We want our own folding camera drone for the web shop: a quadcopter that people take on holiday, with a 4K camera whose picture stays level when the aircraft banks. Think 100,000 a year at about $300 retail, so the factory cost has to land near $110. Folded it must fit a 200 x 125 x 90 mm space, because that sets the carton and the freight. In the air it can be 500 mm wide over the spinning rotors. Keep it under 650 g ready to fly. I want 26 minutes of hovering on a charge, drawing no more than 64 W. The pack should be 11.1 V nominal, since our service benches are set up for that. It has to swap without tools and charge from an ordinary 5 V USB plug.

The camera should hold level through 30 degrees of bank either way, and look from 20 degrees above the horizon to straight down. The drone also has to hold its position outdoors by itself. It's for dry weather, 0 to 40 °C.

Everything ships by parcel, so returns worry me more than anything. It should survive a 1 m drop in its box and stay folded in there without straps. Customers will break propellers and landing legs, and they must be able to change those at home with a small screwdriver. Processes and suppliers are up to you.

## Design

**What 64 W and 26 minutes ask**

I budget 615 g, or 6.03 N: 1.51 N a rotor in hover. Rotors of 184 mm have a 0.0266 m² disc, so the ideal hover power is about 29 W for all four. The 64 W limit then leaves 45 % efficiency from battery to air, electronics included. With 140 mm rotors the same efficiency would give 84 W. Three 2.5 Ah cells in series, 27.75 Wh, would last 26.0 minutes at 64 W only if flown empty; keeping 15 % to land on would leave 22. I therefore take 3 Ah cells: 11.1 V and 33.3 Wh, of which 85 % lasts 26.5 minutes.

The motors stand 266 mm apart across and 195 mm lengthwise. That makes the span 450 mm and leaves 11 mm between front and rear discs.

**Arms on two levels**

The front and rear hinges are only 100 mm apart lengthwise. If all arms folded on one level between them, each could reach about 38 mm once the motor seats are allowed for, and the rotors would overlap. So the front arms (112 mm) swing back high, with their undersides at z 44.2. The rear arms (109.5 mm) swing forward low. Folded, the rear rotors' screws end at z 39.9, under shoulders at z 40.5.

A tilted rear hinge would also take the arm below the front one, but thrust would then have a moment about the fold. All four hinges stay upright.

Rigid 184 mm rotors laid along the folded arms would reach nearly 80 mm behind the tail. Each blade therefore pivots on its own post, 8 mm from the rotor axis.

**A hinge that holds itself at both ends**

A spring presses a keyed acetal cam on the three lobes of a zinc post. The spring (1 mm wire, 5.7 mm mean diameter, 3 coils, squeezed 2.5 mm) gives 39 N. A lobe rises 1.2 mm in 18°, so the cam resists with 0.15 N m before friction. The motor's reaction, 0.05 N m at peak, is the main steady torque about the fold.

Lobes repeat every 120°, while the arms travel 113° and 112°. The cam therefore still pushes the open arm on its stop, and the arms stay open in flight and shut at rest in the carton. Folded, the front cams have 1° in hand, less than their keys' play of about 1.2°, so their posts must be turned by 2°, out of the 6° in hand when open.

The spring also seats the arm on a 10 mm shim: 39 N x 5 mm is 0.19 N m, against about 0.13 N m in hover after the tip's weight is taken off. Full thrust exceeds it. The knuckle then leans within the 0.08 mm play of its bores, about 0.6 mm at the motor. That stays open: less play would ask more of moulded bores, but they must be moulded tighter if the arm chatters in flight tests.

At this volume there are 400,000 posts a year. Zinc die casting forms the lobes, key and taper in one shot, leaving only the M2 hole to drill and tap. A steel post cut from bar would need its lobes milled.

**Direct-drive rotors**

I choose bought 1805 outrunners, 1,500 rpm/V, rated at 0.03 N m. At an estimated 6,350 rpm in hover, even if all 16 W a rotor reached the shaft, the torque would be 0.024 N m. At 9,500 rpm thrust grows to about 3.4 N, 2.2 times hover, and so does torque. The 0.05 N m peak covers it if under 14.8 W of the 16 W reaches the shaft in hover. That needs a bench test.

Blades, hubs and caps are glass-filled nylon. Each cap is welded on its hub's posts and leaves the blades free to swing, so a rotor is changed whole. Two M2 screws hold it on the motor.

A rotor of the wrong hand could flip the aircraft at take-off and cut someone. Two pegs under each hub therefore drop into holes in the motor's bell, and both are mirrored for the other hand. On a wrong motor the pegs hold the rotor 2 mm up. The screws reach 2.2 mm into the bell, and the 0.2 mm then left is half a thread. A screw at its upper limit is 0.29 mm longer and could catch, so the pegs must grow to 2.3 mm, the bell's thickness. This costs a second hub mould and motors drilled in two hands. Before the weld a blade still fits a hub of either hand, so each welding jig must have nests shaped to take only blades of its own hand.

**The battery is the roof**

The pack drops into a well from above, and its cover forms the top of the body. A pack sliding in from behind would open the tail of the upper shell between the rear hinges; from above, the rim stays closed. Behind a short ramp the pack's middle stands 5 mm above the hood to hold the 3 Ah cells. Only the middle rises, because the folded front blades lie about 1 mm above its sloping shoulders. The cells centre 16 mm behind the rotors' midpoint, which roughly balances the gimbal some 75 mm ahead of it.

Two side latches move 1.3 mm against springs of about 2.7 N, rising to 4 N when pressed. Ribs in the well locate the pack with 0.05 mm of play. Six blade contacts of 15 A a pole carry the 24 A peak. A charger inside the pack takes 5 V from USB, at most 1.7 A. That would overload a small 1 A plug, so the charger lowers its draw until the plug holds 4.6 V.

**A level picture on two axes**

A third gimbal axis would steady panning, but it adds a motor, a bearing and a driver. At $110 I leave it out and let the aircraft turn. Roll and tilt use small direct-drive motors of 5 and 2.5 mN m. The rolling mass is about 20 g, so each millimetre of imbalance costs 0.2 mN m.

Roll drives to ±35°, with stops at ±37°. Tilt drives from 70° up to 100° down, with stops 2° beyond. The camera's lead passes through the hollow roll shaft and a hollow trunnion, with one loose turn to take up the tilt.

The gimbal, some 35 g, hangs on four silicone dampers. At an estimated 0.25 N/mm each it swings at 27 Hz, well below the 106 Hz of hovering rotors.

**Mouldings, and what they cost in shape**

Shells, arms and legs are PC-ABS, injection moulded, with walls mostly of 1.2 to 1.7 mm and about 1° of draft. Carbon tube arms would be lighter, but they need separate end fittings and a way in for the wires. A moulded arm is an open channel that carries the hinge knuckle and motor seat in one piece. A strip is welded over its wires afterwards. The battery's case is flame-retardant PC-ABS.

**Wires, assembly and repair**

Each arm carries three motor wires and a lamp pair. The front arms add the lead of an antenna stuck under their roof; inside the leg, it would tie the leg to the body by its lead. The wires leave through a closed window in the neck and pass close round the knuckle, with a cable tie inside the body as a stop knot. The satellite receiver and compass sit high under the nose hood. The battery leads run in opposed pairs so that their fields cancel there.

Arms are built first, each with its spring, cam and post locked in by a snap ring. The lower shell takes the belly housing and flight board, then the arms. Six shell screws, two hood screws from below and the front hinge screws close the body. The gimbal is plugged in below and its dampers pulled through. The rotors, closed beforehand, come last.

At home, two screws free a leg and two free a rotor with its blades. A broken arm is a workshop job: the shell opens and the motor wires are soldered.

**Check against the brief**

- Folded 200 x 125 x 90 mm: met, about 178 x 111 x 83 mm with the blades stowed.
- Width 500 mm: met, 450 mm; corner to corner it is about 513 mm.
- Mass 650 g: to be weighed; the budget is 615 g.
- 11.1 V: met, three cells of 3.7 V in series.
- 64 W in hover: to be tested; it needs the 45 % efficiency.
- 26 minutes: not shown yet. 33.3 Wh x 0.85 / 64 W = 26.5 minutes with 15 % kept to land on, but the 64 W is unproven. With half a minute in hand, the hovering time is to be tested at 615 g.
- Tool-free swap: met, two latches pressed by hand with 4 N each. USB charging: met, but slow. A plug that gives 1.7 A puts 0.6 A into the cells, and a charge takes over five hours; from a small 1 A plug it takes over eight.
- Level through 30° of bank, view from 20° up to straight down: met in travel, with ±35° of roll and 70° up to 100° down. But at 20° up the front rotors enter the picture: they come within about 42° of the lens's axis, and its corners reach 50°. It needs a narrower lens or a crop.
- Holding position: to be tested outdoors.
- Dry weather, 0 to 40 °C: motors and vents are unsealed, which dry use allows; heat is to be tested, and so is the hovering time at 0 °C, where the cells give less.
- Stays folded without straps: met for the arms at rest, whose weight on edge asks about 0.04 N m of the cam's 0.13, though the front cams have only 1° of lobe in hand there and can rattle until their posts are turned. In a drop it is to be tested. The blades hang loose, so the box must keep them in place.
- 1 m parcel drop: to be tested. The gimbal has no brake, so the packing must hold the camera.
- Home repair: met for propellers and legs, with two screws each. Spare rotors need clear marking, though with the longer pegs one of the wrong hand can't be screwed on. In the front arm the antenna lies level above the motor wires, so its range there has to be tested.
- $110: not costed. Two gimbal axes, moulded arms and cast posts serve it.

Two more weak spots: on the ground, the lens barrel clears the floor by only 2 mm when it looks straight down, and by 1.4 mm as it swings there, so grass will touch it. The legs and feet must grow by some 5 mm, which the folded height allows. And I estimate that the front arm's neck yields at about 16 N pushed against its stop at the motor; a crash can exceed that, so the neck's walls must be thickened before release.

design.py (build123d, millimetres) builds the pieces and their assembly, and ends with product, the parts list, where each made piece names the folder of its shop programs. Its other words: bodies: what moves as one, the first standing still; joins: how the copies of a body hold; joints: a tree, each at 0 in the pose drawn; stops: copies that meet at the end of a range; followers: pushed along until they touch; springs: their two ends; cables: drawn only; order: each copy with the way it comes from, and how far; show: about six seconds of the product at work; yearly: how many are made in a year; spec: the ratings, loads, sizes and flows of such a product; drives: what moves each axis; tools: tool points with their payload; balances: it walks, flies, swims or balances. Part 1 of 3:

FILE: design.py
"""Folding camera quadcopter: four direct-drive rotors on folding arms, a two-axis gimbal and a top-loading battery.

The nose points to -y and the aircraft's left is +x. Arms are drawn along their own x, from the hinge to the motor.
"""

import functools
import math

from build123d import *


# ---------------------------------------------------------------- mouldings and screws
WALL = 1.3
DRAFT = 1
SIDES = (1, -1)  # left, right
SMALL_PILOT, SMALL_CLEAR, SMALL_HEAD, SMALL_BOSS = 1.35, 2, 3.6, 3.8  # thread-forming screw 1.7
SHELL_PILOT, SHELL_CLEAR, SHELL_HEAD, SHELL_BOSS = 1.75, 2.5, 4.6, 4.4  # thread-forming screw 2.2
SMALL_CUP, SHELL_CUP = 5.8, 7  # bosses that sink a screw's head
M2_CLEAR, M16_CLEAR = 2.3, 1.9

# ---------------------------------------------------------------- body: heights
BELLY_Z, TRUNK_Z, CHINE_Z, TAIL_SEAM_Z = 7, 12, 13, 15
HEAD_Z, LUG_Z, RIM_Z, SEAM_Z, DECK_Z = 40.5, 43.7, 45, 52.5, 65.3
UPPER_LUG_Z = 61
REAR_LUG_Z = (27.5, 32, 35.3)  # underside, start of the chamfer, top
CEILING_Z = 50  # roof of the gimbal bay
WELL_Z = 34.8

# ---------------------------------------------------------------- body: left halves of the plans, (x, y, corner radius)
FLANK_X, STEP_Y = 24, -9
NOSE = [(0, -72.5), (17.7, -67), (FLANK_X, -56)]
NOSE_FOOT = [(0, -71.2), (17.3, -65.9), (23.4, -55.6)]
NOSE_CHINE = [(0, -71.5), (17.4, -66.2), (23.6, -55.7)]
CHEEK_Y = -53.5
SHOULDER = [(FLANK_X, CHEEK_Y), (42.7, -38, 4), (42.7, -18, 4)]
SHOULDER_CHINE = [(23.6, -53.3), (42.4, -37.8, 4), (42.4, -18.1, 4)]
SHOULDER_FOOT = [(23.4, -50), (39.7, -36.5, 3), (39.7, -19, 3)]
LUG_ROOT, LUG_ROOT_FOOT = (19, 11), (19, 7)
UPPER_LUG_ROOT = (33, STEP_Y - 0.6)
TRUNK_X = (20.5, 21.7)  # at its foot and under the shoulders
BAY_X, BAY_Y, BAY_THROAT_Y = 19, -32.5, -50
BAY_EDGE = [(-35, TRUNK_Z), (-43.5, 33), (BAY_THROAT_Y, HEAD_Z)]  # front edge of the bay's side walls, (y, z)
SKIRT_Y = (14.5, 13)  # front edge of the upper shell's skirt, at its foot and at the rim
TAIL = [(24.5, 72, 6), (18.9, 98, 4), (0, 98.5)]
TAIL_FOOT = [(19, 72, 6), (15, 94, 3), (0, 94.5)]
TRAY_Y = 26.5
FINGER_NOTCH = (20.3, 33, 46)  # x, from y, to y
LOWER_REAR_LUG = [(17, 55.5), (38, 65.8, 3), (42.7, 76, 3), (40, 83.5, 2), (25, 91, 2), (13, 91)]
UPPER_REAR_LUG = [(19, 54.5), (37, 63, 3), (42.3, 74, 3), (40.5, 84, 2), (17.5, 89.5)]
HINGE_WALL_Y = (56.5, 89.5)
HINGE_WALL = [(22, HINGE_WALL_Y[0]), (23.6, HINGE_WALL_Y[0]), (23.6, 72), (19.9, HINGE_WALL_Y[1]), (18.3, HINGE_WALL_Y[1]), (22, 71.8)]
LUG_WEB = [(22.7, 55), (24.1, 55), (24.1, 72), (20.4, 89.6), (19, 89.6), (22.7, 71.8)]  # in the upper rear lugs
LUG_RECESSES, LUG_RECESS_DEPTH = [(19.4, 24.5, 52, 66), (21.5, 25.5, 86.5, 96)], 1.6  # under the lower rear lugs: from x, to x, from y, to y
HEEL_Y, HEEL_Z = (84.3, 81.3), 19.2  # where the open rear arm's heel meets the hinge wall
HEEL = [(25.6, 75), (33.5, 79), (33.5, 81.3), (29, 84.4, 3)]  # the rest of its plan
BULKHEAD = [(0, 82.15), (15, 82.15), (20.8, 81.5), (20.3, 84.2), (15, 83.45), (0, 83.45)]  # backs both hinge walls there
LUG_CORES = [((38, -19), 4), ((29, -17.5), 4)]  # pockets that core the front lugs
WELL = (18.8, -7.3, 74.3)  # half width, front, back
WELL_RIBS, WELL_RIB_Z, WELL_RIB_PLAY = (12, (0, 64)), 41, 0.05  # they locate the battery: x on the end walls, y on the side walls
CROWN = [  # top of the hood: y, then (x, z) from the middle outward
    (-75, [(0, 72), (9, 71.2), (17.7, 70.3), (26, 66)]),
    (-45, [(0, 77), (9, 76.6), (16.5, 74.6), (26, 67.2)]),
    (-12, [(0, 78), (9, 78), (16, 75.5), (26, 66.2)]),
    (64, [(0, 78), (9, 78), (16, 75.5), (26, 66.2)]),
    (100, [(0, 73), (9, 73), (16, 70.5), (26, 61.2)]),
]
BATTERY_CROWN = [  # top of the battery, likewise; its middle rises over the cells, clear of the folded front blades
    (y, [(0, top + rise), (9, top + rise), (15.5, top + rise - 2.3), (17.6, top - 4), (26, top - 11.8)])
    for y, top, rise in ((STEP_Y, 78, 0), (8, 78, 5.1), (64, 78, 5.1), (100, 73, 5.1))
]
GRILLE, GRILLE_D, GRILLE_PITCH = (7.5, 55), 10, 2.8
BELLY_WINDOW = (44, 8, 5)  # y, length, width
FOOT, FOOT_D, FOOT_STUD = (12, 86), 6, (3, 4)

# ---------------------------------------------------------------- body: screws
SHOULDER_SCREW, WELL_SCREWS, WELL_JOINT_Z = (29, -41.5), [(14.5, 33), (12, 68)], 23
SPIGOT = 0.8
HOOD_FRONT_SCREW, HOOD_REAR_SCREW, HOOD_JOINT_Z = (7, -63.5), (18, -16), 52.8
BELLY_SCREWS, BELLY_SEAT_Z = [(14, -26.5), (14, 19)], 12.8
FLIGHT_SCREWS = [(14.5, -18), (14.5, 58)]

# ---------------------------------------------------------------- belly housing
BELLY_BOX = (20.3, -33.5, 25.5)  # half width, front, back
BELLY_BOX_Z = (3, 4.4, TRUNK_Z - 0.1)  # floor, chine, rim
BELLY_FLAT = (12.5, -24, 17)
SLOTS, SLOT_PITCH, SLOT_W, SLOT_TOP = 8, 3.4, 1.7, 10
MESH_Y, MESH_ROWS, MESH_COLUMNS, MESH_PITCH, MESH_D = -19, 13, 8, (2.8, 2.55), 1.7
MESH_PANEL = (11.6, -21.3, 13.9, 0.3)  # sunk round the holes: half width, front, back, depth
CARD_SLOT, NAIL_NOTCH = (-15, 9.4, 12.4, 1.8), (5, 2.4)  # y, z, width, height: for a microSD card, 11 x 1, which its socket pushes out

# ---------------------------------------------------------------- boards
FLIGHT_BOARD = (18, -22, 62, 20, 1.6)  # half width, front, back, underside, thickness
VIDEO_BOARD = (18.2, -29.5, 22, 10.4, 1)
GIMBAL_BOARD = (9.8, -65, -37, 45.5, 1)
BATTERY_BOARD = (13, 34, 93, 71.6, 1.6)  # its screws' heads leave the cells 10 % to swell
LAMP_BOARD, LAMP_LEAD_X, LAMP_PITCH = (12, 5.4, 0.8), -2.8, 1.8
BOARD_NOTCH, THERMISTOR_X, THERMISTOR_PITCH = 5.6, 8, 1.8
FLOOR_WINDOW, CONTACT_BEAMS = (11, -28.5, 15), 3.4  # two beams so far from the contact block's middle take its plugging force
CONTACT_Y, CONTACT_BODY, CONTACT_BLADES, CONTACT_PITCH, CONTACT_SOCKET_H = -2.5, (16, 5.4), 6, 2.4, 6.5
CONTACT_FLANGE = (1.5, 1.5, 0.1)  # width, thickness, play under the well's floor, which takes the pull
BAROMETER, BAROMETER_FOAM = (0, 34), (12, 12, 12, 2)
VIDEO_CHIP = (0, -1, 12, 1.2)  # x, y, side, height
SPREADER, SPREADER_HOLE, SPREADER_Z, THERMAL_PAD = (24, 36, 0.8, 2), 2, 7.3, (12, 12, 1.5, 1)
GNSS_Y, GNSS_Z, GNSS_SIDE, GNSS_SCREW = -34, DECK_Z + 2, 27, 11.3
DECK_HOLE, BAY_HOLE = (0, -16), (0, -35.5)
MOTOR_PADS, LAMP_PADS, PHASE_PITCH = [(16, 22), (16, 46)], [(16, -6), (9, 60)], 4  # on the flight board, front and rear
PLUGS, PLUG_H = {"video": (5, -18.5), "gimbal": (-5, -19.4), "receiver": (0, -12.5), "antenna": (13.3, -12.7)}, 4.3  # on the flight board
VIDEO_PLUGS = {"camera": (0, -26), "supply": (7, -12.5), "antenna": (-8.5, -26)}
GIMBAL_PLUGS, LOW_PLUG = {"supply": (-6.1, -39.6), "motors": (0, -39.6), "video": (3.4, -39.4), "camera": (2.4, -45.4)}, (0.8, 1.9, 0.9)  # side plugs: pitch, mouth, height of the wires
BATTERY_PADS = {"CELL+": (10.4, 44), "CELL-": (-10, 69.2), "PACK+": (2.2, 37.2), "PACK-": (-2.2, 37.2), "TAP1": (11.3, 79.8), "TAP2": (-11.3, 79.8), "thermistor": (THERMISTOR_X, 76.2)}

# ---------------------------------------------------------------- arms: plans as (x, y, radius) of their rounds, negative where hollow
ARM_WALL, REBATE_WALL, COVER_T = 1.7, 1.25, 1.2
SEAT_R = 12.2
FRONT_HINGE, FRONT_OPEN, FRONT_FOLD, FRONT_REACH = (33, -26), -27, 113, 112
FRONT_KNUCKLE_R, FRONT_Z, FRONT_TOP_Z, FRONT_SEAT_Z = 5.7, 44.2, 60, 56.5
FRONT_CHAMFER, FRONT_CHAMFER_FROM = 0.6, (14, 34)  # along the lower edges; it starts clear of the open stop in front and of the hump behind
STOP_RIB = [(4.3, 0), (10.5, -3.2), (12.4, -2.5), (4.7, 1.45)]  # braces the leading wall on the knuckle where it meets the open stop
NECK_ROOF = (2.1, 17, 22)  # the front neck's thicker top: thickness, and from where to where it runs out
FRONT_PLAN = [(0, 0, FRONT_KNUCKLE_R), (27, -31.6, -30), (90, -13.5, -12), (FRONT_REACH, 0, SEAT_R), (98, 30.2, -20), (28, 6.3, 4), (11, 9, -6)]
FRONT_TOP = [(-10, FRONT_TOP_Z), (19.5, FRONT_TOP_Z), (28, 61.2), (94, 59.8), (99.5, FRONT_SEAT_Z), (130, FRONT_SEAT_Z)]
REAR_HINGE, REAR_OPEN, REAR_FOLD, REAR_REACH = (32.5, 74), 24, 112, 109.5
REAR_KNUCKLE_R, REAR_Z, REAR_SEAT_Z = 7.7, 10, 20.5
REAR_NECK, REAR_NECK_SKEW, REAR_NECK_Z = 13, 25, (15.8, 27.2)  # the neck ends askew, as the lugs do
REAR_COLLAR = (11.4, 31.6)  # diameter, top: it carries the knuckle up into the lug
REAR_PLAN = [(0, 0, REAR_KNUCKLE_R), (REAR_REACH, 0, SEAT_R), (87.8, 12.4, -12), (23, 23, -20)]
REAR_TOP = [(-10, 31.5), (18, 31.5), (91, 28.5), (96.8, REAR_SEAT_Z), (130, REAR_SEAT_Z)]
MOTOR_SCREWS = [(6, 0), (0, 6), (0, -6)]  # M2 on a circle of 12
MOTOR_LEAD, MOTOR_LEAD_D = (-6.5, 0), 4
FRONT_WIRE_WINDOW, REAR_WIRE_WINDOW = (6.2, 13.2, 47.4, 52.8, 2.4), (5.5, 11.5, 19.2, 23.8, 2)  # from x, to x, from z, to z, corner radius
LEG_SCREWS, LEG_JOINT_Z = [(-6, 4.5), (-6, -4.5)], 46.9
LENS_SCREWS, LENS_JOINT_Z = [(-4.2, 4.2), (-4.2, -4.2)], 10.3
LEG_ROOT = [(-0.3, -5.2, 1.6), (8.5, -7.6, 2.5), (11.7, 0, 9), (8.5, 7.6, 2.5), (-0.3, 5.2, 1.6)]
LEG_TIP = [(1.1, -3.9, 1.6), (7.8, -5.8, 2), (9.9, 0, 6), (7.8, 5.8, 2), (1.1, 3.9, 1.6)]
LEG_WALL, LEG_RIB, LEG_GATE_X = 1.2, (7, 8.4, 52.4), -10.4  # rib: inside, outside, top
LAMP_WINDOW, LAMP_Z, LAMP_BOARD_X = (15, 6.5), 49.8, 9.1
LAMP_BEZEL, LENS_PROUD = (1.2, 0.5), 1  # bezel: width, height
REAR_LENS_Z, REAR_LAMP, REAR_PAD = 7.3, (3.5, 10.5), (16, 2)
ANTENNA, ANTENNA_AT = (4, 32, 0.4), (50, 4.3)  # under the front arm's roof: its inner end, and the middle of the channel

# ---------------------------------------------------------------- hinge: a post with a face cam, a keyed cam and a spring, held in the knuckle by a snap ring
CAM_LOBES, CAM_RISE, CAM_FLANK, CAM_CREST = 3, 1.2, 18, 42  # holds an open arm with about 0.33 N m
CAM_PRELOAD = 6  # degrees by which the open stop comes before the cams mesh fully
CAM_LIFT = CAM_RISE * CAM_PRELOAD / CAM_FLANK
CAM_D, CAM_BORE, CAM_T, CAM_KEY = 7.1, 4.4, 2, (1.6, 4.3)  # key: width, reach
CAM_GATE_X = 3.25  # a flat that sinks the gate
POST_HEAD, POST_STEM, POST_KEY = (7.4, 5.2), (4.25, 15.4), (2, 5.4, 1.8)  # key: width, reach, height
POST_SHOULDER = POST_KEY[2] - POST_HEAD[1]
JOURNAL_DRAFT, JOURNAL_PLAY = 0.55, 0.08  # head and stem run in bores of their own taper
KNUCKLE_TOP, HINGE_LEAD, HINGE_SEAT_T = 13, 0.4, 1.2  # end of the knuckle on the post, lead-in chamfers, wall under the screw's head
POST_THREAD = (2, 0.4, 5.6, 1.6, 7)  # M2: diameter, pitch, depth; drill and its depth
SNAP_RING, RING_GROOVE, RING_Z = (4, 0.8, 1), (3.2, 0.5), KNUCKLE_TOP + 0.5  # DIN 7993 A4: shaft, wire, gap; its groove's bottom and radius
HINGE_SPRING = dict(wire=1, outer=6.7, active_coils=3, free_length=9.8, fitted_length=7.3)  # 39 N: the arm stays on its shim up to 0.19 N m, hovering asks 0.13
SHIM = (5.3, 10, 1)
FRONT_CAM_Z, REAR_CAM_Z = FRONT_TOP_Z - KNUCKLE_TOP, REAR_NECK_Z[0] + KNUCKLE_TOP  # floor of the post's cam
REAR_SHIM_Z = REAR_NECK_Z[0] - SHIM[2]
SPRING_SEAT = CAM_RISE + CAM_LIFT + CAM_T + HINGE_SPRING["fitted_length"]

FRONT_TIE, REAR_TIE, TIE = (19, -19, 50), (5, 84, 27.5), (4.8, 1, 2.5)  # knots on the arms' wires; bore, strap and width

# ---------------------------------------------------------------- rotors
BELL_R, BELL_H, BELL_SEAM_Z, SHAFT_D = 11.8, 12, 8.5, 2
PIVOT_X, BLADE_L = 8, 84  # a rotor of 184
HUB_W, HUB_T, HUB_POST, HUB_PILLAR, CAP_T = 9, 2, (4.2, 2.8), 5, 1
HUB_KEYS, HUB_KEY = [(5.5, 2.5), (-5.5, -2.5)], (1.6, 2)  # pegs under a hub, mirrored for the other hand: places, then diameter and length
BLADE_EYE = (8.4, 4.4, 2.6)  # outside, bore, thickness
BLADE = [  # from the pivot: leading edge, trailing edge, pitch angle, thickness, rise
    (2.9, 2.6, -2.6, 0, 2, 0), (7, 3.2, -3.6, 4, 2, 0), (12, 4.8, -6.4, 16, 1.9, 0.5), (18, 6.3, -10.3, 21, 1.7, 1),
    (27, 7.2, -13, 19, 1.5, 1), (40, 7, -12.5, 14.5, 1.4, 1), (54, 5.9, -10.6, 11.5, 1.3, 1), (68, 4.2, -8.2, 9.5, 1.2, 1),
    (78, 2.3, -6.4, 8.5, 1.1, 1), (82, 0.6, -5.4, 8, 1, 1), (BLADE_L, -1.4, -4.4, 8, 0.9, 1),
]
BLADE_TAIL, BLADE_NOSE, BLADE_CAMBER = (1, 0.3), 0.4, 0.04  # the taper to the trailing edge and what it leaves; length of the round nose
BLADE_WEB, CHORD_STEPS = 0.88, (0, 0.25, 0.5, 0.75, 0.92, 1)  # the least thickness between nose and taper, so that the mould fills
BLADE_SWING = (-131.5, 133.5)  # toward the trailing and the leading edge

# ---------------------------------------------------------------- gimbal: sizes from the crossing of its two axes
GIMBAL = (0, -59.5, 21)
ROLL, TILT = 22, 10
ROLL_RANGE, TILT_RANGE = (-37, 37), (-72, 102)  # between the stops; the drives keep 2 degrees off them
CAMERA_X, CAMERA_R, CAMERA_FACE, CAMERA_CORNER, CAMERA_WALL = 12, 10.3, -11.5, 4.5, 1.2
BARREL, LENS_D = (9.7, -19), 7
LENS_T, LENS_SINK = 1.3, 0.5  # the front element, and how far its crown lies behind the barrel's rim
LENS_SEAT = BARREL[1] + LENS_SINK + LENS_T
CAMERA_SCREWS, SENSOR_Y = [(7.8, 6), (-7.8, -6)], -3
YOKE_X, YOKE_BACK, YOKE_PLATE, CAP_BUTTON = (12.4, 18.8), 8, (14.1, 15.5), (9, 0.9)
YOKE_WALL = 1.2
ROLL_CUP = (13, 16, 23.8)  # radius, mouth, back
ROLL_STOP = (11.6, 13.3, 13.6)  # the tab over the cup's mouth: underside, top, front
ROLL_SHAFT, ROLL_LEAD = (5, 4), (-5.2, 3)  # outside and bore; where the motor's leads leave
YOKE_SLOT = (12.9, 2.2, 5.4)  # the leads' way into a housing: y, width, height
ROLL_MOTOR, TILT_MOTOR = (21, 7, 1.9), (15.4, 4.6, 1.3)  # diameter, height, thickness of the bell's back
ROLL_STATOR_SCREWS, ROLL_ROTOR_SCREWS = [(0, 6), (5.2, -3), (-5.2, -3)], [(0, 4.8), (0, -4.8)]
TILT_SHAFT, TILT_FLAT, HUB_X = 3, 1.1, 8.5
TRUNNION, BEARING = (4.98, 3.4, 6.4), (5, 8, 2.5)
TRUNNION_L, TRUNNION_COLLAR_T, TRUNNION_LEAD = YOKE_X[0] + YOKE_WALL + BEARING[2] - HUB_X, 0.8, 0.3
BASE_PLATE, BASE_Z, BASE_NECK = (17.8, -62.5), 42, 9
DAMPERS, DAMPER_D, DAMPER_WALL = [(14.3, -57), (14.3, -40.5)], 7.4, 0.55
DAMPER_NECKS, DAMPER_LIP, DAMPER_TAIL = (3, 5.6), 0.65, (1.4, 1.9)  # necks in the base and in the roof; what is left of the tail under the base
DAMPER_PULL = 8  # moulded on the tail to pull the damper through the base by, then snipped off clear of the yoke
GIMBAL_SCREWS, BASE_RIB_Z = [(7, -53), (-5, -60)], 40.5

# ---------------------------------------------------------------- battery
BATTERY_WALL, BATTERY_PLAY, TRAY_LEAD = 1.2, 0.3, 1
BATTERY_PLAN = [(0, STEP_Y + BATTERY_PLAY), (FLANK_X, STEP_Y + BATTERY_PLAY, 1.5), (FLANK_X, 68, 6), (17.5, 94.8, 4), (0, 94.8)]
CELL, CELL_Y = (34, 70, 10.2), 37
CELL_SHEET, CELL_FOAM, CELL_FOAM_Y = (*CELL[:2], 0.3, 2), (24, 26, 6, 2), 55
THERMISTOR, THERMISTOR_AT = (2, 4), (THERMISTOR_X, CELL_Y + CELL[1] / 2, 50)  # on the middle cell's back
LATCH_Y, LATCH_Z, LATCH_BUTTON, LATCH_TRAVEL = 37, 52, (16, 6.5), 1.3
LATCH_X, LATCH_RAIL_Y = (19.8, 22.65, 25.4), 6.5  # back, shoulder, face: the button stands out further than it travels
LATCH_LEG, LATCH_BARB, CATCH_X, CATCH_PLAY = (20.2, 21.4, 8), 22.4, 21.6, 0.2
LATCH_POCKETS = (-5.3, 0, 5.3)  # the middle one takes the spring
LATCH_SPRING = dict(wire=0.35, outer=3.5, active_coils=4, free_length=7.5, fitted_length=4.9)
BUTTON_Y, BUTTON_D, BUTTON_SINK, GAUGE_Y, GAUGE_PITCH = 50, 9, 0.5, 61, 4
SWITCH_H, SWITCH_TRAVEL, BUTTON_PLAY = 5, 0.25, 0.45
USB_WINDOW, USB_FACE_Y = (9.3, 3.6), 94.2  # closes round the shell of a USB type C socket, 8.94 x 3.26, whose face lies 0.3 under the wall's
BATTERY_SCREWS = [(9.5, 38), (9.5, 84)]


# ================================================================ sketching aids
def slope(degrees):
    return math.tan(math.radians(degrees))


def paired(points):
    """Each (x, y) on the left and on the right."""
    return [(s * x, y) for x, y in points for s in SIDES]


def both(shape):
    return [shape, shape.mirror(Plane.YZ)]


def whole(half):
    """A symmetric plan from its left half; a point on the middle stays only where it is a corner."""
    points = half + [(-p[0], *p[1:]) for p in reversed(half) if p[0]]
    return [p for k, p in enumerate(points) if p[0] or p[1] != points[k - 1][1]]


def rect(x0, x1, y0, y1, r=0):
    return [(x, y, r) for x, y in ((x0, y0), (x1, y0), (x1, y1), (x0, y1))]


def corners(points):
    """Each corner of an outline: its place, the ways in and out, and its radius."""
    at = [Vector(*p[:2]) for p in points]
    return [(p, (p - at[k - 1]).normalized(), (at[(k + 1) % len(at)] - p).normalized(), (*points[k], 0)[2]) for k, p in enumerate(at)]


def inset(points, by):
    """A counter-clockwise outline moved inward."""
    out = []
    for p, a, b, r in corners(points):
        q = p + Vector(-a.Y - b.Y, a.X + b.X) * (by / (1 + a.dot(b)))
        out.append((q.X, q.Y, r and max(r - math.copysign(1, a.cross(b).Z) * by, 0.3)))
    return out


def outline(points, z=0):
    """A closed wire through (x, y) or (x, y, corner radius)."""
    ends = []
    for p, a, b, r in corners(points):
        back = r * slope(a.get_angle(b) / 2)
        ends.append((p - a * back + (0, 0, z), a, p + b * back + (0, 0, z)))
    edges = []
    for (start, way, end), after in zip(ends, ends[1:] + ends[:1]):
        edges += [Edge.make_tangent_arc(start, way, end)] if start != end else []
        edges.append(Edge.make_line(end, after[0]))
    return Wire(edges)


def tangent(a, b):
    """The two ends of the straight from one round (x, y, radius) to the next."""
    run = Vector(b[0] - a[0], b[1] - a[1])
    out = run.normalized().rotate(Axis.Z, -math.degrees(math.acos((a[2] - b[2]) / run.length)))
    return Vector(*a[:2]) + out * a[2], Vector(*b[:2]) + out * b[2]


def belt(rounds, by=0, z=0):
    """A closed wire laid round circles like a belt, moved inward by so much."""
    rounds = [(x, y, r - by) for x, y, r in rounds]
    runs = [[p + (0, 0, z) for p in tangent(a, b)] for a, b in zip(rounds, rounds[1:] + rounds[:1])]
    return Wire([e for (p, q), after in zip(runs, runs[1:] + runs[:1]) for e in (Edge.make_line(p, q), Edge.make_tangent_arc(q, q - p, after[0]))])


def stadium(length, width, at=(0, 0)):
    return [(at[0] + s * (length - width) / 2, at[1], width / 2) for s in (-1, 1)]


def lofted(*levels, on=Plane.XY):
    """A faceted solid through levels (z, outline)."""
    return Solid.make_loft([on * outline(points, z) for z, points in levels], ruled=True)


def drafted(points, z0, z1, draft=DRAFT, on=Plane.XY):
    """An outline at z0, drawn to z1 and narrowing on the way."""
    return lofted((z0, points), (z1, inset(points, abs(z1 - z0) * slope(draft))), on=on)


def belted(rounds, z0, z1, by=0, draft=DRAFT, on=Plane.XY):
    return Solid.make_loft([on * belt(rounds, by, z0), on * belt(rounds, by + abs(z1 - z0) * slope(draft), z1)], ruled=True)


def peg(at, d, z0, z1, draft=0, on=Plane.XY):
    """A boss or hole of diameter d at z0, narrowing toward z1."""
    base = Plane(on.from_local_coords((*at, z0)), x_dir=on.x_dir, z_dir=on.z_dir * math.copysign(1, z1 - z0))
    height = abs(z1 - z0)
    return Solid.make_cone(d / 2, d / 2 - height * slope(draft), height, base) if draft else Solid.make_cylinder(d / 2, height, base)


def block(x0, x1, y0, y1, z0, z1):
    return Solid.make_box(x1 - x0, y1 - y0, z1 - z0, Plane((x0, y0, z0)))


def across(points, width, on):
    """A side view, drawn through the whole width."""
    return Solid.extrude(Face(on * outline(points, -width / 2)), on.z_dir * width)


def turned(points):
    """A half section (r, z), turned about z."""
    return Solid.revolve(Face(Plane.XZ * outline(points)), 360, Axis.Z)


def screw_boss(at, top, root, size=SMALL_BOSS):
    return peg(at, size, top, root, -0.7)


def pilot(at, mouth, floor, size=SMALL_PILOT):
    """The cored hole in which a screw forms its thread."""
    return peg(at, size + 0.05, mouth, floor, 0.55)


def arm_place(hinge, angle, side):
    return Pos(side * hinge[0], hinge[1]) * Rot(0, 0, 90 + side * (angle - 90))


def arm_point(hinge, angle, u, v):
    """A point of a left arm in the body's plan."""
    p = Vector(u, v).rotate(Axis.Z, angle) + Vector(*hinge)
    return p.X, p.Y


AFT = Plane(origin=(0, 0, 0), x_dir=(-1, 0, 0), z_dir=(0, 1, 0))  # y up; its z runs toward the tail


# ================================================================ body
def post_angle(open_angle, fold):
    """Where a left hinge post's key points; fold is 1 for an arm that folds counter-clockwise."""
    return open_angle - fold * CAM_PRELOAD


def key_plan(by=0):
    width, reach, _ = POST_KEY
    return inset(rect(-reach, reach, -width / 2, width / 2, 0.4), by)


def post_pocket(hinge, angle, floor, mouth):
    """The keyed pocket for a hinge post's head, flared at its mouth."""
    out = math.copysign(1, mouth - floor)
    throat = mouth - out * HINGE_LEAD / 2
    pocket = [peg((0, 0), POST_HEAD[0] + 0.04, floor, mouth, -0.6), drafted(key_plan(-0.03), floor, mouth, -0.6),
              peg((0, 0), POST_HEAD[0], throat, mouth + out * 0.3, -45), drafted(key_plan(), throat, mouth + out * 0.3, -45)]
    return [Pos(*hinge) * Rot(0, 0, angle) * solid for solid in pocket]


def stem_socket(at, floor, mouth):
    """The hole in a lug that takes a post's stem, with its lead-in."""
    out, d = math.copysign(1, mouth - floor), journal(POST_STEM[0], POST_STEM[1] - 1)
    return [peg(at, d, floor, mouth), peg(at, d, mouth - out * HINGE_LEAD / 2, mouth + out * 0.3, -45)]


def journal(d, run):
    """The bore that runs on a taper of the post, so far from where the taper has diameter d."""
    return d + JOURNAL_PLAY - 2 * run * slope(JOURNAL_DRAFT)


def head_plan(nose, shoulder, root):
    return whole(nose + shoulder + [root])


def arm_slot(inner_x=FLANK_X, z=FRONT_Z):
    """The plan of the gap in which the left front arm swings; its front wall is the open stop, and meets the arm's drafted face at that height."""
    p, q = tangent(*[(x, y, r - (z - FRONT_Z) * slope(DRAFT)) for x, y, r in FRONT_PLAN[:2]])
    stop = [arm_point(FRONT_HINGE, FRONT_OPEN, *tuple(p + (q - p) * f)[:2]) for f in (0.23, 0.9)]
    return [(inner_x, stop[0][1]), *stop, (stop[1][0], 20), (inner_x, 20)]


def bay_plan():
    """The gimbal bay at its roof."""
    nose = inset(head_plan(NOSE_FOOT, SHOULDER_FOOT, LUG_ROOT_FOOT), WALL)[:3]
    return whole([(0, nose[0][1]), nose[1][:2], nose[2][:2], (nose[2][0], BAY_THROAT_Y - 2.5), (BAY_X, BAY_THROAT_Y + 0.5), (BAY_X, BAY_Y)])


def tail_plan(front, by=0):
    return inset(whole([(0, front), (TAIL[0][0], front)] + TAIL), by)


def trunk_plan(x, front, t):
    return rect(-x + t, x - t, front, TRAY_Y + 3)


def finger_notch(t=0):
    x, y0, y1 = FINGER_NOTCH
    return drafted(inset(rect(x, 30, y0, y1, 1.5), -t), BELLY_Z - 1, CHINE_Z + t, 2)


@functools.cache
def lower_form(t=0):
    """The lower shell's outside; with t, the room inside a wall of that thickness."""
    head = head_plan(NOSE, SHOULDER, LUG_ROOT)
    chine = head_plan(NOSE_CHINE, SHOULDER_CHINE, LUG_ROOT)
    tray = whole([(0, TRAY_Y + 0.4), (TAIL_FOOT[0][0], TRAY_Y + 0.4)] + TAIL_FOOT)
    waist = [rect(-x + t, x - t, y + t, TRAY_Y + 6) for x, y in ((22.5, SKIRT_Y[0] + 0.3), (24.3, SKIRT_Y[0] + 0.2), (24.5, SKIRT_Y[0]))]
    over = 1 if t else 0
    with BuildPart() as form:
        add(lofted((HEAD_Z + t, inset(head_plan(NOSE_FOOT, SHOULDER_FOOT, LUG_ROOT_FOOT), 0.1 + 0.5 * t)), (LUG_Z + 0.4 * t, inset(chine, t)), (SEAM_Z + over, inset(head, t))))
        add(lofted((TRUNK_Z + t, trunk_plan(TRUNK_X[0], BAY_THROAT_Y - 1, t)), (LUG_Z + over, trunk_plan(TRUNK_X[1], BAY_THROAT_Y - 1, t))))
        add(across([(-60, 0), (BAY_EDGE[0][0] + 4.9, 0), *BAY_EDGE, (-60, HEAD_Z)], 50, Plane.YZ), mode=Mode.SUBTRACT)
        add(lofted((BELLY_Z + t, inset(tray, 0.45 * t)), (CHINE_Z + 0.45 * t, tail_plan(TRAY_Y, 0.2 + t)), (TAIL_SEAM_Z + over, tail_plan(TRAY_Y, t))) - (drafted(rect(-30, 30, 0, TRAY_Y + 0.2 + t), TRUNK_Z + t, 0, -2) if t else []))
        add(lofted((TRUNK_Z + t, waist[0]), (CHINE_Z + t, waist[1]), (TAIL_SEAM_Z + over, waist[2])))
        add(both(lofted((BELLY_Z + t, inset(LOWER_REAR_LUG, 1.2 + 0.5 * t)), (BELLY_Z + 1.4 + t / 2, inset(LOWER_REAR_LUG, 0.15 + t)), (TAIL_SEAM_Z + over, inset(LOWER_REAR_LUG, t)))))
        add(both(finger_notch(t)), mode=Mode.SUBTRACT)
        add([cut for size in LUG_RECESSES for cut in both(drafted(inset(rect(*size, 1), -t), BELLY_Z - 1, BELLY_Z + LUG_RECESS_DEPTH + t, 3))], mode=Mode.SUBTRACT)
        add(lofted((CEILING_Z + t, inset(bay_plan(), -t)), (0, inset(bay_plan(), -t - 0.5))), mode=Mode.SUBTRACT)
        if t:
            add(block(-30, 30, -80, BAY_THROAT_Y - 2, 0, CEILING_Z + t) & drafted(rect(-FLANK_X - 0.5, FLANK_X + 0.5, -90, -40), 0, 60, 0), mode=Mode.SUBTRACT)
            add(block(-TRUNK_X[1] - 0.6, TRUNK_X[1] + 0.6, -80, BAY_Y + 1, 0, HEAD_Z + t), mode=Mode.SUBTRACT)
    return form.part


def lower_parting():
    """Side view (y, z) of the line along which the lower shell meets the upper."""
    return [(-90, SEAM_Z), (STEP_Y - 2, SEAM_Z), (STEP_Y - 1.5, LUG_Z), (SKIRT_Y[1] - 0.1, LUG_Z), (SKIRT_Y[0] - 0.1, TAIL_SEAM_Z), (120, TAIL_SEAM_Z)]


def lower_recesses():
    """Holes that sink screw heads from below: place, diameter, height of the seat."""
    return [*[(p, SMALL_HEAD, HOOD_JOINT_Z - WALL) for p in paired([HOOD_FRONT_SCREW])], *[(p, SHELL_HEAD, REAR_CAM_Z - POST_STEM[1] - HINGE_SEAT_T) for p in paired([REAR_HINGE])]]


def front_stop():
    """The pad on the left rim that the folded front arm's hump meets"""
    u, v, radius = FRONT_PLAN[-2]
    x, y = arm_point(FRONT_HINGE, FRONT_OPEN + FRONT_FOLD, u, v)
    return [(FLANK_X - 1, y - 5), (x - radius, y - 3), (x - radius, y + 3), (FLANK_X - 1, y + 5)]


def floor_window():
    return drafted(rect(-FLOOR_WINDOW[0], FLOOR_WINDOW[0], *FLOOR_WINDOW[1:], 2), TRUNK_Z - 1, TRUNK_Z + WALL, 0)


def make_lower_shell():
    board_z = FLIGHT_BOARD[3]
    post_floor, stem_end = FRONT_CAM_Z - POST_HEAD[1], REAR_CAM_Z - POST_STEM[1]
    with BuildPart() as shell:
        add(lower_form())
        add(lower_form(WALL), mode=Mode.SUBTRACT)
        # front hinges: the slot's walls, a notch for the wires and the post's keyed pocket
        add([b & lower_form() for b in both(lofted((HEAD_Z + 0.6, inset(arm_slot(), -WALL - 0.2)), (SEAM_Z, inset(arm_slot(), -WALL + 0.15))) & block(0, 60, -60, STEP_Y, 0, 60))])
        add(across(lower_parting() + [(120, 90), (-90, 90)], 100, Plane.YZ), mode=Mode.SUBTRACT)
        add(both(drafted(arm_slot(FLANK_X - 3), LUG_Z, SEAM_Z + 1, -DRAFT)), mode=Mode.SUBTRACT)
        add(both(drafted(rect(FLANK_X - 1.5, FLANK_X, arm_slot()[0][1] - 0.4, STEP_Y - 1.9), LUG_Z, SEAM_Z, 0.6)))
        add(both(drafted(rect(FLANK_X - 1.4, FLANK_X - 0.1, arm_slot(z=FRONT_TOP_Z)[0][1] + 0.3, STEP_Y - 2.1), SEAM_Z, UPPER_LUG_Z - 0.1, 0.6)))
        add(both(drafted(rect(21, 26, FRONT_TIE[1] - 2.5, FRONT_TIE[1] + 2.5), FRONT_WIRE_WINDOW[2] - 0.6, 62, -3)), mode=Mode.SUBTRACT)
        add([cut for solid in post_pocket(FRONT_HINGE, post_angle(FRONT_OPEN, 1), post_floor, LUG_Z) for cut in both(solid)], mode=Mode.SUBTRACT)
        add([peg(p, d, post_floor + 0.4, LUG_Z + 1) for p, d in LUG_CORES for p in paired([p])], mode=Mode.SUBTRACT)
        # rear hinges: a boss for the post's stem, four gussets that centre the shim, a wall with a notch for the wires, and the bulkhead behind it
        add([peg(p, SHIM[1] - 2, REAR_SHIM_Z, BELLY_Z + 0.6, -DRAFT) for p in paired([REAR_HINGE])])
        gusset = [drafted(rect(x, SHIM[1] / 2 + 1.3, -0.6, 0.6), top, BELLY_Z + 0.6, -0.6) for x, top in ((3, REAR_SHIM_Z), (SHIM[1] / 2 + 0.15, REAR_SHIM_Z + 0.5))]
        add([arm_place(REAR_HINGE, REAR_OPEN + 90 * k, s) * solid for solid in gusset for k in range(4) for s in SIDES])
        add(both(drafted(HINGE_WALL, BELLY_Z + 0.6, REAR_LUG_Z[0] - 0.1, 0.6) & (lower_form(0.6) + block(0, 30, 50, 95, TAIL_SEAM_Z, RIM_Z))))
        add(both(drafted(rect(16, 26, 79.5, 85), HEEL_Z, 29, -3)), mode=Mode.SUBTRACT)
        add(drafted(whole(BULKHEAD), BELLY_Z + 0.6, HEEL_Z, 0.6))
        add([cut for p in paired([REAR_HINGE]) for cut in stem_socket(p, stem_end, REAR_SHIM_Z)], mode=Mode.SUBTRACT)
        # bosses
        add([screw_boss(p, board_z, (TRUNK_Z if p[1] < TRAY_Y else BELLY_Z) + 0.6) for p in paired(FLIGHT_SCREWS)])
        add([screw_boss(p, WELL_JOINT_Z, BELLY_Z + 0.6, SHELL_BOSS) for p in paired(WELL_SCREWS)])
        add([screw_boss(p, SEAM_Z, HEAD_Z + 0.6, SHELL_BOSS) for p in paired([SHOULDER_SCREW])])
        add([screw_boss(p, HOOD_JOINT_Z, CEILING_Z + 0.6, SMALL_CUP) for p in paired([HOOD_FRONT_SCREW])])
        add([screw_boss(p, sum(VIDEO_BOARD[3:]), TRUNK_Z + 0.6, 4.6) for p in paired(BELLY_SCREWS)])
        add([screw_boss(p, BELLY_Z + FOOT_STUD[1] + 1.2, BELLY_Z + 0.6, FOOT_STUD[0] + 2.4) for p in paired([FOOT])])
        add([pilot(p, board_z, board_z - (6.5 if p[1] < TRAY_Y else 11)) for p in paired(FLIGHT_SCREWS)], mode=Mode.SUBTRACT)
        add([pilot(p, WELL_JOINT_Z, BELLY_Z + WALL, SHELL_PILOT) for p in paired(WELL_SCREWS)], mode=Mode.SUBTRACT)
        add([pilot(p, SEAM_Z, HEAD_Z + WALL, SHELL_PILOT) for p in paired([SHOULDER_SCREW])], mode=Mode.SUBTRACT)
        add([peg(p, d, z, z - 6, -DRAFT) for p, d, z in lower_recesses()], mode=Mode.SUBTRACT)
        add([peg(p, SMALL_CLEAR if d == SMALL_HEAD else M2_CLEAR, z - 1, z + 2) for p, d, z in lower_recesses()], mode=Mode.SUBTRACT)
        add([peg(p, d, z, TRUNK_Z + 2) for p in paired(BELLY_SCREWS) for d, z in ((SMALL_CLEAR, TRUNK_Z - 2), (SMALL_HEAD, BELLY_SEAT_Z))], mode=Mode.SUBTRACT)
        add([peg(p, FOOT_STUD[0], BELLY_Z + FOOT_STUD[1], BELLY_Z, -0.6) for p in paired([FOOT])], mode=Mode.SUBTRACT)
        # windows: dampers, gimbal lead, video board, and the belly's two round grilles and oval
        add([peg(p, DAMPER_NECKS[1], CEILING_Z - 1, CEILING_Z + 2) for p in paired(DAMPERS)], mode=Mode.SUBTRACT)
        add(belted(stadium(19, 4.4, BAY_HOLE), CEILING_Z - 1, CEILING_Z + 2, draft=0), mode=Mode.SUBTRACT)
        add(floor_window(), mode=Mode.SUBTRACT)
        add([drafted(rect(-FLIGHT_BOARD[0], FLIGHT_BOARD[0], y - 0.6, y + 0.6), board_z, TRUNK_Z + WALL, -0.6) for y in (CONTACT_Y - CONTACT_BEAMS, CONTACT_Y + CONTACT_BEAMS)])
        add([peg(p, GRILLE_D, BELLY_Z - 1, BELLY_Z + 0.35) for p in paired([GRILLE])], mode=Mode.SUBTRACT)
        with BuildSketch(Plane.XY.offset(BELLY_Z)):
            for centre in paired([GRILLE]):
                for k in (-1, 0, 1):
                    with Locations((centre[0] + k * GRILLE_PITCH, centre[1])):
                        SlotOverall(8 - 2.6 * abs(k), 1.6, rotation=90)
        extrude(amount=WALL + 0.1, mode=Mode.SUBTRACT)
        add(both(block(23, 39, -34.3, -33.8, HEAD_Z - 1, HEAD_Z + 0.3)) + [block(-14, 14, GRILLE[1] + 6.2, GRILLE[1] + 6.8, BELLY_Z - 1, BELLY_Z + 0.3)], mode=Mode.SUBTRACT)
        add(belted(stadium(*BELLY_WINDOW[1:], (0, BELLY_WINDOW[0])), BELLY_Z - 1, BELLY_Z + 0.35, draft=0), mode=Mode.SUBTRACT)
    return shell.part


def shoulder_plan():
    return whole(SHOULDER + [UPPER_LUG_ROOT])


def well_plan(by=0):
    return inset(rect(-WELL[0], WELL[0], *WELL[1:], 1.5), by)


def skirt_plan(front, by):
    return inset(whole([(0, front), (21, front), (TAIL[0][0], front + 1.5)] + TAIL), by)


@functools.cache
def upper_form(t=0):
    """The upper shell's outside; with t, the room under a wall of that thickness."""
    under = 1 if t else 0
    lug = [(REAR_LUG_Z[0] - under, t), (REAR_LUG_Z[1] - 0.45 * t, 0.1 + t), (REAR_LUG_Z[2] - t, 2.6 + 0.45 * t)]
    with BuildPart() as form:
        add(lofted((SEAM_Z - under, inset(shoulder_plan(), t)), (DECK_Z - 1.2 - 0.45 * t, inset(shoulder_plan(), 0.3 + t)), (DECK_Z - t, inset(shoulder_plan(), 1.3 + 0.5 * t))))
        add(lofted((TAIL_SEAM_Z - under, skirt_plan(SKIRT_Y[0] - 0.3 * under, t)), (RIM_Z - t, skirt_plan(SKIRT_Y[0] - 0.3 if t else SKIRT_Y[1] - 0.6, 0.5 + t))))
        add(both(lofted(*[(z, inset(UPPER_REAR_LUG, by)) for z, by in lug])))
    return form.part


def upper_recesses():
    """Holes that sink screw heads from above: place, height of the seat."""
    return [*[(p, WELL_JOINT_Z + WALL) for p in paired(WELL_SCREWS)], *[(p, SEAM_Z + WALL) for p in paired([SHOULDER_SCREW])],
            *[(p, FRONT_CAM_Z + POST_STEM[1] + HINGE_SEAT_T) for p in paired([FRONT_HINGE])]]


def catch_slot():
    """The slot in the left rim that takes a battery latch."""
    return drafted(rect(WELL[0] - 1, CATCH_X, LATCH_Y - LATCH_LEG[2] / 2 - 0.4, LATCH_Y + LATCH_LEG[2] / 2 + 0.4), 39.5, RIM_Z + 1, -0.6)


def well_ribs():
    """Low ribs with ramped tops, parallel to the battery's drafted walls."""
    face = lambda z: well_plan(BATTERY_PLAY - WELL_RIB_PLAY + (RIM_Z - z) * slope(DRAFT))
    room = lofted((WELL_Z - 1, face(WELL_Z - 1)), (WELL_RIB_Z, face(WELL_RIB_Z)), (WELL_RIB_Z + 2, well_plan(-0.1)))
    lining = drafted(well_plan(-0.4), WELL_RIB_Z + 2, WELL_Z) - room
    strips = both(block(WELL_RIBS[0] - 1, WELL_RIBS[0] + 1, -20, 90, 0, 60)) + [block(-30, 30, y - 1, y + 1, 0, 60) for y in WELL_RIBS[1]]
    return [rib for strip in strips for rib in (lining & strip).solids()]


def shoulder_openings():
    """The upper shell's share of the arms' slots, and its mouth toward the nose."""
    return [*both(drafted(arm_slot(FLANK_X - 3, FRONT_TOP_Z), UPPER_LUG_Z, SEAM_Z - 1, -DRAFT)), drafted(rect(-FLANK_X + WALL, FLANK_X - WALL, -60, CHEEK_Y + 3), DECK_Z - WALL, SEAM_Z - 1, -DRAFT)]


def hinge_windows():
    return both(drafted(rect(15, 48, HINGE_WALL_Y[0] - 0.15, HINGE_WALL_Y[1] + 0.15), REAR_LUG_Z[0], TAIL_SEAM_Z - 1, -DRAFT))


def gnss_screws():
    return [(s * GNSS_SCREW, GNSS_Y + s * GNSS_SCREW) for s in SIDES]


def make_upper_shell():
    stem_end, post_floor = FRONT_CAM_Z + POST_STEM[1], REAR_CAM_Z + POST_HEAD[1]
    with BuildPart() as shell:
        add(upper_form())
        add(upper_form(WALL), mode=Mode.SUBTRACT)
        # shoulders: open to the nose, with the walls and lugs of the front hinges
        add([b & upper_form() for b in both(lofted((DECK_Z - 0.6, inset(arm_slot(), -WALL - 0.2)), (SEAM_Z, inset(arm_slot(), -WALL + 0.15))) & block(0, 60, -60, 0, 0, 70))])
        add(shoulder_openings(), mode=Mode.SUBTRACT)
        add(block(-FLANK_X + 0.4, FLANK_X - 0.4, STEP_Y - 3, 0, SEAM_Z - 1, DECK_Z - WALL), mode=Mode.SUBTRACT)
        add([cut for p in paired([FRONT_HINGE]) for cut in stem_socket(p, stem_end, UPPER_LUG_Z)], mode=Mode.SUBTRACT)
        add([peg(p, d, DECK_Z - WALL, UPPER_LUG_Z - 1) for p, d in LUG_CORES for p in paired([p])], mode=Mode.SUBTRACT)
        # the step, the rim and the battery well
        add(lofted((LUG_Z, rect(-FLANK_X + 0.3, FLANK_X - 0.3, STEP_Y - WALL, STEP_Y)), (DECK_Z, rect(-FLANK_X, FLANK_X, STEP_Y - WALL - 0.8, STEP_Y - 0.45))))
        add([block(-FLANK_X, FLANK_X, STEP_Y - 0.4, SKIRT_Y[1] + 2, LUG_Z, RIM_Z), *both(drafted(front_stop(), LUG_Z, RIM_Z, 0))])
        add(drafted(rect(-19.5, 19.5, 5, SKIRT_Y[0] + 3), LUG_Z, TAIL_SEAM_Z - 1, -0.6), mode=Mode.SUBTRACT)
        add(drafted(well_plan(-1.2), LUG_Z + 0.5, WELL_Z - WALL))
        add(drafted(well_plan(), RIM_Z + 0.1, WELL_Z), mode=Mode.SUBTRACT)
        add(well_ribs())
        add(both(catch_slot()), mode=Mode.SUBTRACT)
        add(drafted(inset(contact_plan(), -0.3), WELL_Z - 2, WELL_Z + 1, 0), mode=Mode.SUBTRACT)
        # rear hinges: a window under each lug, its web, and the post's keyed boss
        add(hinge_windows(), mode=Mode.SUBTRACT)
        add([web & upper_form(0.3) for web in both(drafted(LUG_WEB, REAR_LUG_Z[2] + 1, REAR_LUG_Z[0], 0.6))])
        key_mouth = REAR_CAM_Z - POST_SHOULDER - 0.1
        key_boss = peg((0, 0), POST_HEAD[0] + 3, key_mouth, REAR_LUG_Z[2], -DRAFT) + drafted(key_plan(-1.5), key_mouth, REAR_LUG_Z[2], -DRAFT)
        add(both((arm_place(REAR_HINGE, post_angle(REAR_OPEN, -1), 1) * key_boss) & upper_form(0.6)))
        add([cut for solid in post_pocket(REAR_HINGE, post_angle(REAR_OPEN, -1), post_floor, key_mouth) for cut in both(solid)], mode=Mode.SUBTRACT)
        # screw cups, each with a socket for the lower shell's boss
        add([screw_boss(p, WELL_JOINT_Z - SPIGOT, WELL_Z - 0.6, SHELL_CUP) for p in paired(WELL_SCREWS)])
        add([screw_boss(p, SEAM_Z - SPIGOT, DECK_Z - 0.6, SHELL_CUP) for p in paired([SHOULDER_SCREW])])
        add([peg(p, SHELL_BOSS + 0.2, z - WALL, z - WALL - 1, -5) for p, z in upper_recesses()[:-2]], mode=Mode.SUBTRACT)
        add([peg(p, SHELL_HEAD, z, z + 11.5, -0.6) for p, z in upper_recesses()], mode=Mode.SUBTRACT)
        add([peg(p, M2_CLEAR if p in paired([FRONT_HINGE]) else SHELL_CLEAR, z + 1, z - 2) for p, z in upper_recesses()], mode=Mode.SUBTRACT)
        # deck: bosses of the satellite module, holes for its lead and the hood's screws
        add([peg(p, SMALL_BOSS + 0.2, DECK_Z - 0.6, z, 1) for p in gnss_screws() for z in (GNSS_Z, GNSS_Z - 7)])
        add([pilot(p, GNSS_Z, GNSS_Z - 6) for p in gnss_screws()], mode=Mode.SUBTRACT)
        add([peg(p, SMALL_CLEAR, DECK_Z + 1, DECK_Z - 2) for p in paired([HOOD_REAR_SCREW])], mode=Mode.SUBTRACT)
        add(belted(stadium(9, 4.4, DECK_HOLE), DECK_Z - 2, DECK_Z + 1, draft=0), mode=Mode.SUBTRACT)
    return shell.part

def crown(t=0):
    """All that lies under the top of the hood, or under its inside."""
    sections = [(y, [(x, z - t * steep) for (x, z), steep in zip(top, (1.02, 1.02, 1.2, 1.4))]) for y, top in CROWN]
    return lofted(*[(y, [(26, 30), *top[::-1], *[(-x, z) for x, z in top[1:]], (-26, 30)]) for y, top in sections], on=AFT)


def hood_form(t=0):
    plan = whole(NOSE + [(FLANK_X, STEP_Y - 0.2, 1.5), (0, STEP_Y - 0.2)])
    top = whole([(0, -67.3), (17.3, -64.3), (FLANK_X - 0.6, -55.5), (FLANK_X - 0.6, STEP_Y - 0.8, 1.5), (0, STEP_Y - 0.8)])
    return lofted((SEAM_Z - bool(t), inset(plan, t)), (80, inset(top, t))) & crown(t)


def hood_parting():
    """Side view (y, z) of the hood's lower edge."""
    return [(-90, SEAM_Z), (CHEEK_Y - 0.45, SEAM_Z), (CHEEK_Y + 0.2, DECK_Z - 1.2), (CHEEK_Y + 1.2, DECK_Z), (10, DECK_Z)]


def make_nose_hood():
    with BuildPart() as hood:
        add(hood_form())
        add(hood_form(WALL), mode=Mode.SUBTRACT)
        add([screw_boss(p, z, 80) & crown(0.6) for at, z in ((HOOD_FRONT_SCREW, HOOD_JOINT_Z), (HOOD_REAR_SCREW, DECK_Z)) for p in paired([at])])
        add(across([(-90, 40), (10, 40)] + hood_parting()[::-1], 60, Plane.YZ), mode=Mode.SUBTRACT)
        add([pilot(p, z, z + deep) for at, z, deep in ((HOOD_FRONT_SCREW, HOOD_JOINT_Z, 13), (HOOD_REAR_SCREW, DECK_Z, 6)) for p in paired([at])], mode=Mode.SUBTRACT)
    return hood.part


def belly_form(t=0):
    (x, y0, y1), (floor, chine, rim) = BELLY_BOX, BELLY_BOX_Z
    flat = rect(-BELLY_FLAT[0], BELLY_FLAT[0], *BELLY_FLAT[1:], 1.5)
    return lofted((floor + t, flat), (chine + 0.9 * t, inset(rect(-x + 1.6, x - 1.6, y0 + 0.8, y1 - 0.8, 2.5), 0.8 * t)), (rim + bool(t), inset(rect(-x, x, y0, y1, 3), t)))


def belly_slots():
    """The row of air slots, which wrap round the housing's front edge."""
    return [drafted(rect(x - SLOT_W / 2, x + SLOT_W / 2, -38, BELLY_BOX[1] + 3.2), SLOT_TOP, 0, -0.6) for x in ((k - (SLOTS - 1) / 2) * SLOT_PITCH for k in range(SLOTS))]


def card_slot():
    y, z, width, height = CARD_SLOT
    slot, notch = (belted(plan, -BELLY_BOX[0] + 2.8, -BELLY_BOX[0] - 60, draft=-0.6, on=Plane.YZ) for plan in (stadium(width, height, (y, z)), stadium(*NAIL_NOTCH, (y, z - 1.2))))
    return slot + notch


def spreader_pins():
    return [(s * (SPREADER[0] / 2 - 3), VIDEO_CHIP[1] + s * (SPREADER[1] / 2 - 3)) for s in SIDES]


def make_belly_housing():
    floor = BELLY_BOX_Z[0]
    mesh = [((c - (MESH_COLUMNS - 1 - r % 2) / 2) * MESH_PITCH[0], MESH_Y + r * MESH_PITCH[1]) for r in range(MESH_ROWS) for c in range(MESH_COLUMNS - r % 2)]
    with BuildPart() as belly:
        add(belly_form())
        add(belly_form(WALL), mode=Mode.SUBTRACT)
        add([screw_boss(p, VIDEO_BOARD[3], floor) & belly_form(0.6) for p in paired(BELLY_SCREWS)])
        add([pilot(p, VIDEO_BOARD[3], VIDEO_BOARD[3] - 4.5) for p in paired(BELLY_SCREWS)], mode=Mode.SUBTRACT)
        add(both(drafted(rect(11.1, 12.2, VIDEO_CHIP[1] - SPREADER[1] / 2, VIDEO_CHIP[1] + SPREADER[1] / 2), floor + 0.6, SPREADER_Z)))
        add([peg(p, SPREADER_HOLE - 0.2, SPREADER_Z + 1.1, floor + 0.6, -0.7) for p in spreader_pins()])
        add(belly_slots() + [card_slot(), drafted(rect(-MESH_PANEL[0], MESH_PANEL[0], *MESH_PANEL[1:3], 1), floor + MESH_PANEL[3], floor - 1, -10)], mode=Mode.SUBTRACT)
        with BuildSketch(Plane.XY.offset(floor)):
            with Locations(*[p for p in mesh if min(math.dist(p, q) for q in spreader_pins()) > 2.2]):
                Circle(MESH_D / 2)
        extrude(amount=WALL, mode=Mode.SUBTRACT)
    return belly.part


def make_foot():
    d, deep = FOOT_STUD
    with BuildPart() as foot:
        add(turned([(0, 0), (FOOT_D / 2 - 0.3, 0, 1), (FOOT_D / 2, BELLY_Z), (d / 2 + 0.2, BELLY_Z), (d / 2 + 0.15, BELLY_Z + deep - 1), (d / 2 - 0.4, BELLY_Z + deep - 0.4), (0, BELLY_Z + deep - 0.4)]))
    return foot.part


# ================================================================ arms
def under(top, t=0):
    """All that lies under an arm's top line, or a wall of t below it."""
    return across(inset([(top[0][0], 0), (top[-1][0], 0)] + top[::-1], t), 60, Plane.XZ)


def front_form(t=0, z=FRONT_Z):
    return belted(FRONT_PLAN, z, 63, t - (FRONT_Z - z) * slope(DRAFT)) & under(FRONT_TOP, min(t, WALL))


def askew(shape):
    """Turns what is drawn square to a rear arm to the line on which its neck ends."""
    return Pos(REAR_NECK, 0) * Rot(0, 0, REAR_NECK_SKEW) * shape


def rear_form(t=0, z=REAR_Z):
    neck_top = REAR_NECK_Z[1] - min(t, WALL)
    lug = askew(across([(-40, neck_top), (t + 0.8, neck_top), (t + 1.2, 40), (-40, 40)], 60, Plane.XZ))
    return (belted(REAR_PLAN, z, 33, t - (REAR_Z - z) * slope(DRAFT)) & under(REAR_TOP, min(t, WALL))) - lug


def knuckle_bore(floor, mouth, by=0):
    """The bore for the post's head, cams and spring, with a keyway for each of the sliding cam's keys."""
    width, reach = CAM_KEY
    keyway = drafted(inset(rect(-reach - 0.1, -2, -width / 2 - 0.03, width / 2 + 0.03), -by), floor + math.copysign(4, mouth - floor), mouth, -JOURNAL_DRAFT)
    bore = peg((0, 0), journal(POST_HEAD[0], SPRING_SEAT - POST_SHOULDER) + 2 * by, floor, mouth, -JOURNAL_DRAFT)
    return [bore, *[Rot(0, 0, k * 360 / CAM_LOBES) * keyway for k in range(CAM_LOBES)]]


def stem_bore(floor, end):
    """The stem's journal, through the spring's seat."""
    return peg((0, 0), journal(POST_STEM[0], SPRING_SEAT), floor, end, JOURNAL_DRAFT)


def at_seat(points, reach):
    return [(reach + x, y) for x, y in points]


def seat_features(reach, seat_z, screws, joint_z):
    """A motor seat's two bosses, and its holes."""
    bosses = [screw_boss(p, joint_z, seat_z - 0.6) for p in at_seat(screws, reach)]
    holes = [peg(p, d, seat_z + 1, seat_z - WALL - 0.1) for points, d in ((MOTOR_SCREWS, M2_CLEAR), ([MOTOR_LEAD], MOTOR_LEAD_D), ([(0, 0)], 5)) for p in at_seat(points, reach)]
    return bosses, holes + [pilot(p, joint_z, seat_z - WALL) for p in at_seat(screws, reach)]


def lamp_window(by=0):
    """The opening for the front lamp's lens, about the motor's axis."""
    return belted(stadium(*LAMP_WINDOW, (0, LAMP_Z)), 7, 70, by, draft=-0.6, on=Plane.YZ)


def lamp_bezel():
    width, height = LAMP_BEZEL
    return lamp_window(-width) & (peg((0, 0), 2 * (SEAT_R + height), FRONT_Z, FRONT_SEAT_Z, DRAFT) - peg((0, 0), 2 * SEAT_R - ARM_WALL, FRONT_Z, FRONT_SEAT_Z))


def wire_window(size, start):
    """The wires' way out through a neck's trailing wall, which stays whole above and below it."""
    return drafted(rect(-size[1], -size[0], *size[2:]), start, 40, -0.6, AFT)


def front_wire_window():
    return wire_window(FRONT_WIRE_WINDOW, 1)


def rear_wire_window():
    return wire_window(REAR_WIRE_WINDOW, 2.6)


def chamfered_run():
    """Where a front arm's lower edges are chamfered, up to the chamfer's top."""
    (lead, trail), end = FRONT_CHAMFER_FROM, FRONT_REACH + 30
    return drafted([(lead, -20), (end, -20), (end, 20), (trail, 20), (trail, 0), (lead, 0)], FRONT_Z - 1, FRONT_Z + FRONT_CHAMFER, 0)


@functools.cache
def make_left_front_arm():
    bosses, holes = seat_features(FRONT_REACH, FRONT_SEAT_Z, LEG_SCREWS, LEG_JOINT_Z)
    low, top = FRONT_TOP_Z - NECK_ROOF[0], FRONT_TOP_Z - 0.6
    roof = across([(0, low), (NECK_ROOF[1], low), (NECK_ROOF[2], top), (0, top)], 30, Plane.XZ) & front_form(0.6)
    with BuildPart() as arm:
        add(front_form())
        add(chamfered_run() - belted(FRONT_PLAN, FRONT_Z - 0.2, FRONT_Z + 1, FRONT_CHAMFER + 0.2, -45), mode=Mode.SUBTRACT)
        add(Pos(FRONT_REACH, 0) * lamp_bezel())
        add(front_form(ARM_WALL, FRONT_Z - 1) - peg((0, 0), 2 * FRONT_KNUCKLE_R - 0.4, FRONT_Z - 2, 62, -0.6), mode=Mode.SUBTRACT)
        add(belted(FRONT_PLAN, FRONT_Z - 1, FRONT_Z + COVER_T, REBATE_WALL, 0) & block(7, 130, -20, 20, 0, 62), mode=Mode.SUBTRACT)
        add(bosses + [roof, drafted(STOP_RIB, FRONT_Z + COVER_T, top, -0.55)])
        add(holes + [front_wire_window(), Pos(FRONT_REACH, 0) * lamp_window()], mode=Mode.SUBTRACT)
        add(knuckle_bore(FRONT_CAM_Z + SPRING_SEAT, FRONT_Z - 1) + [stem_bore(FRONT_CAM_Z + SPRING_SEAT, FRONT_TOP_Z + 1)], mode=Mode.SUBTRACT)
    return arm.part
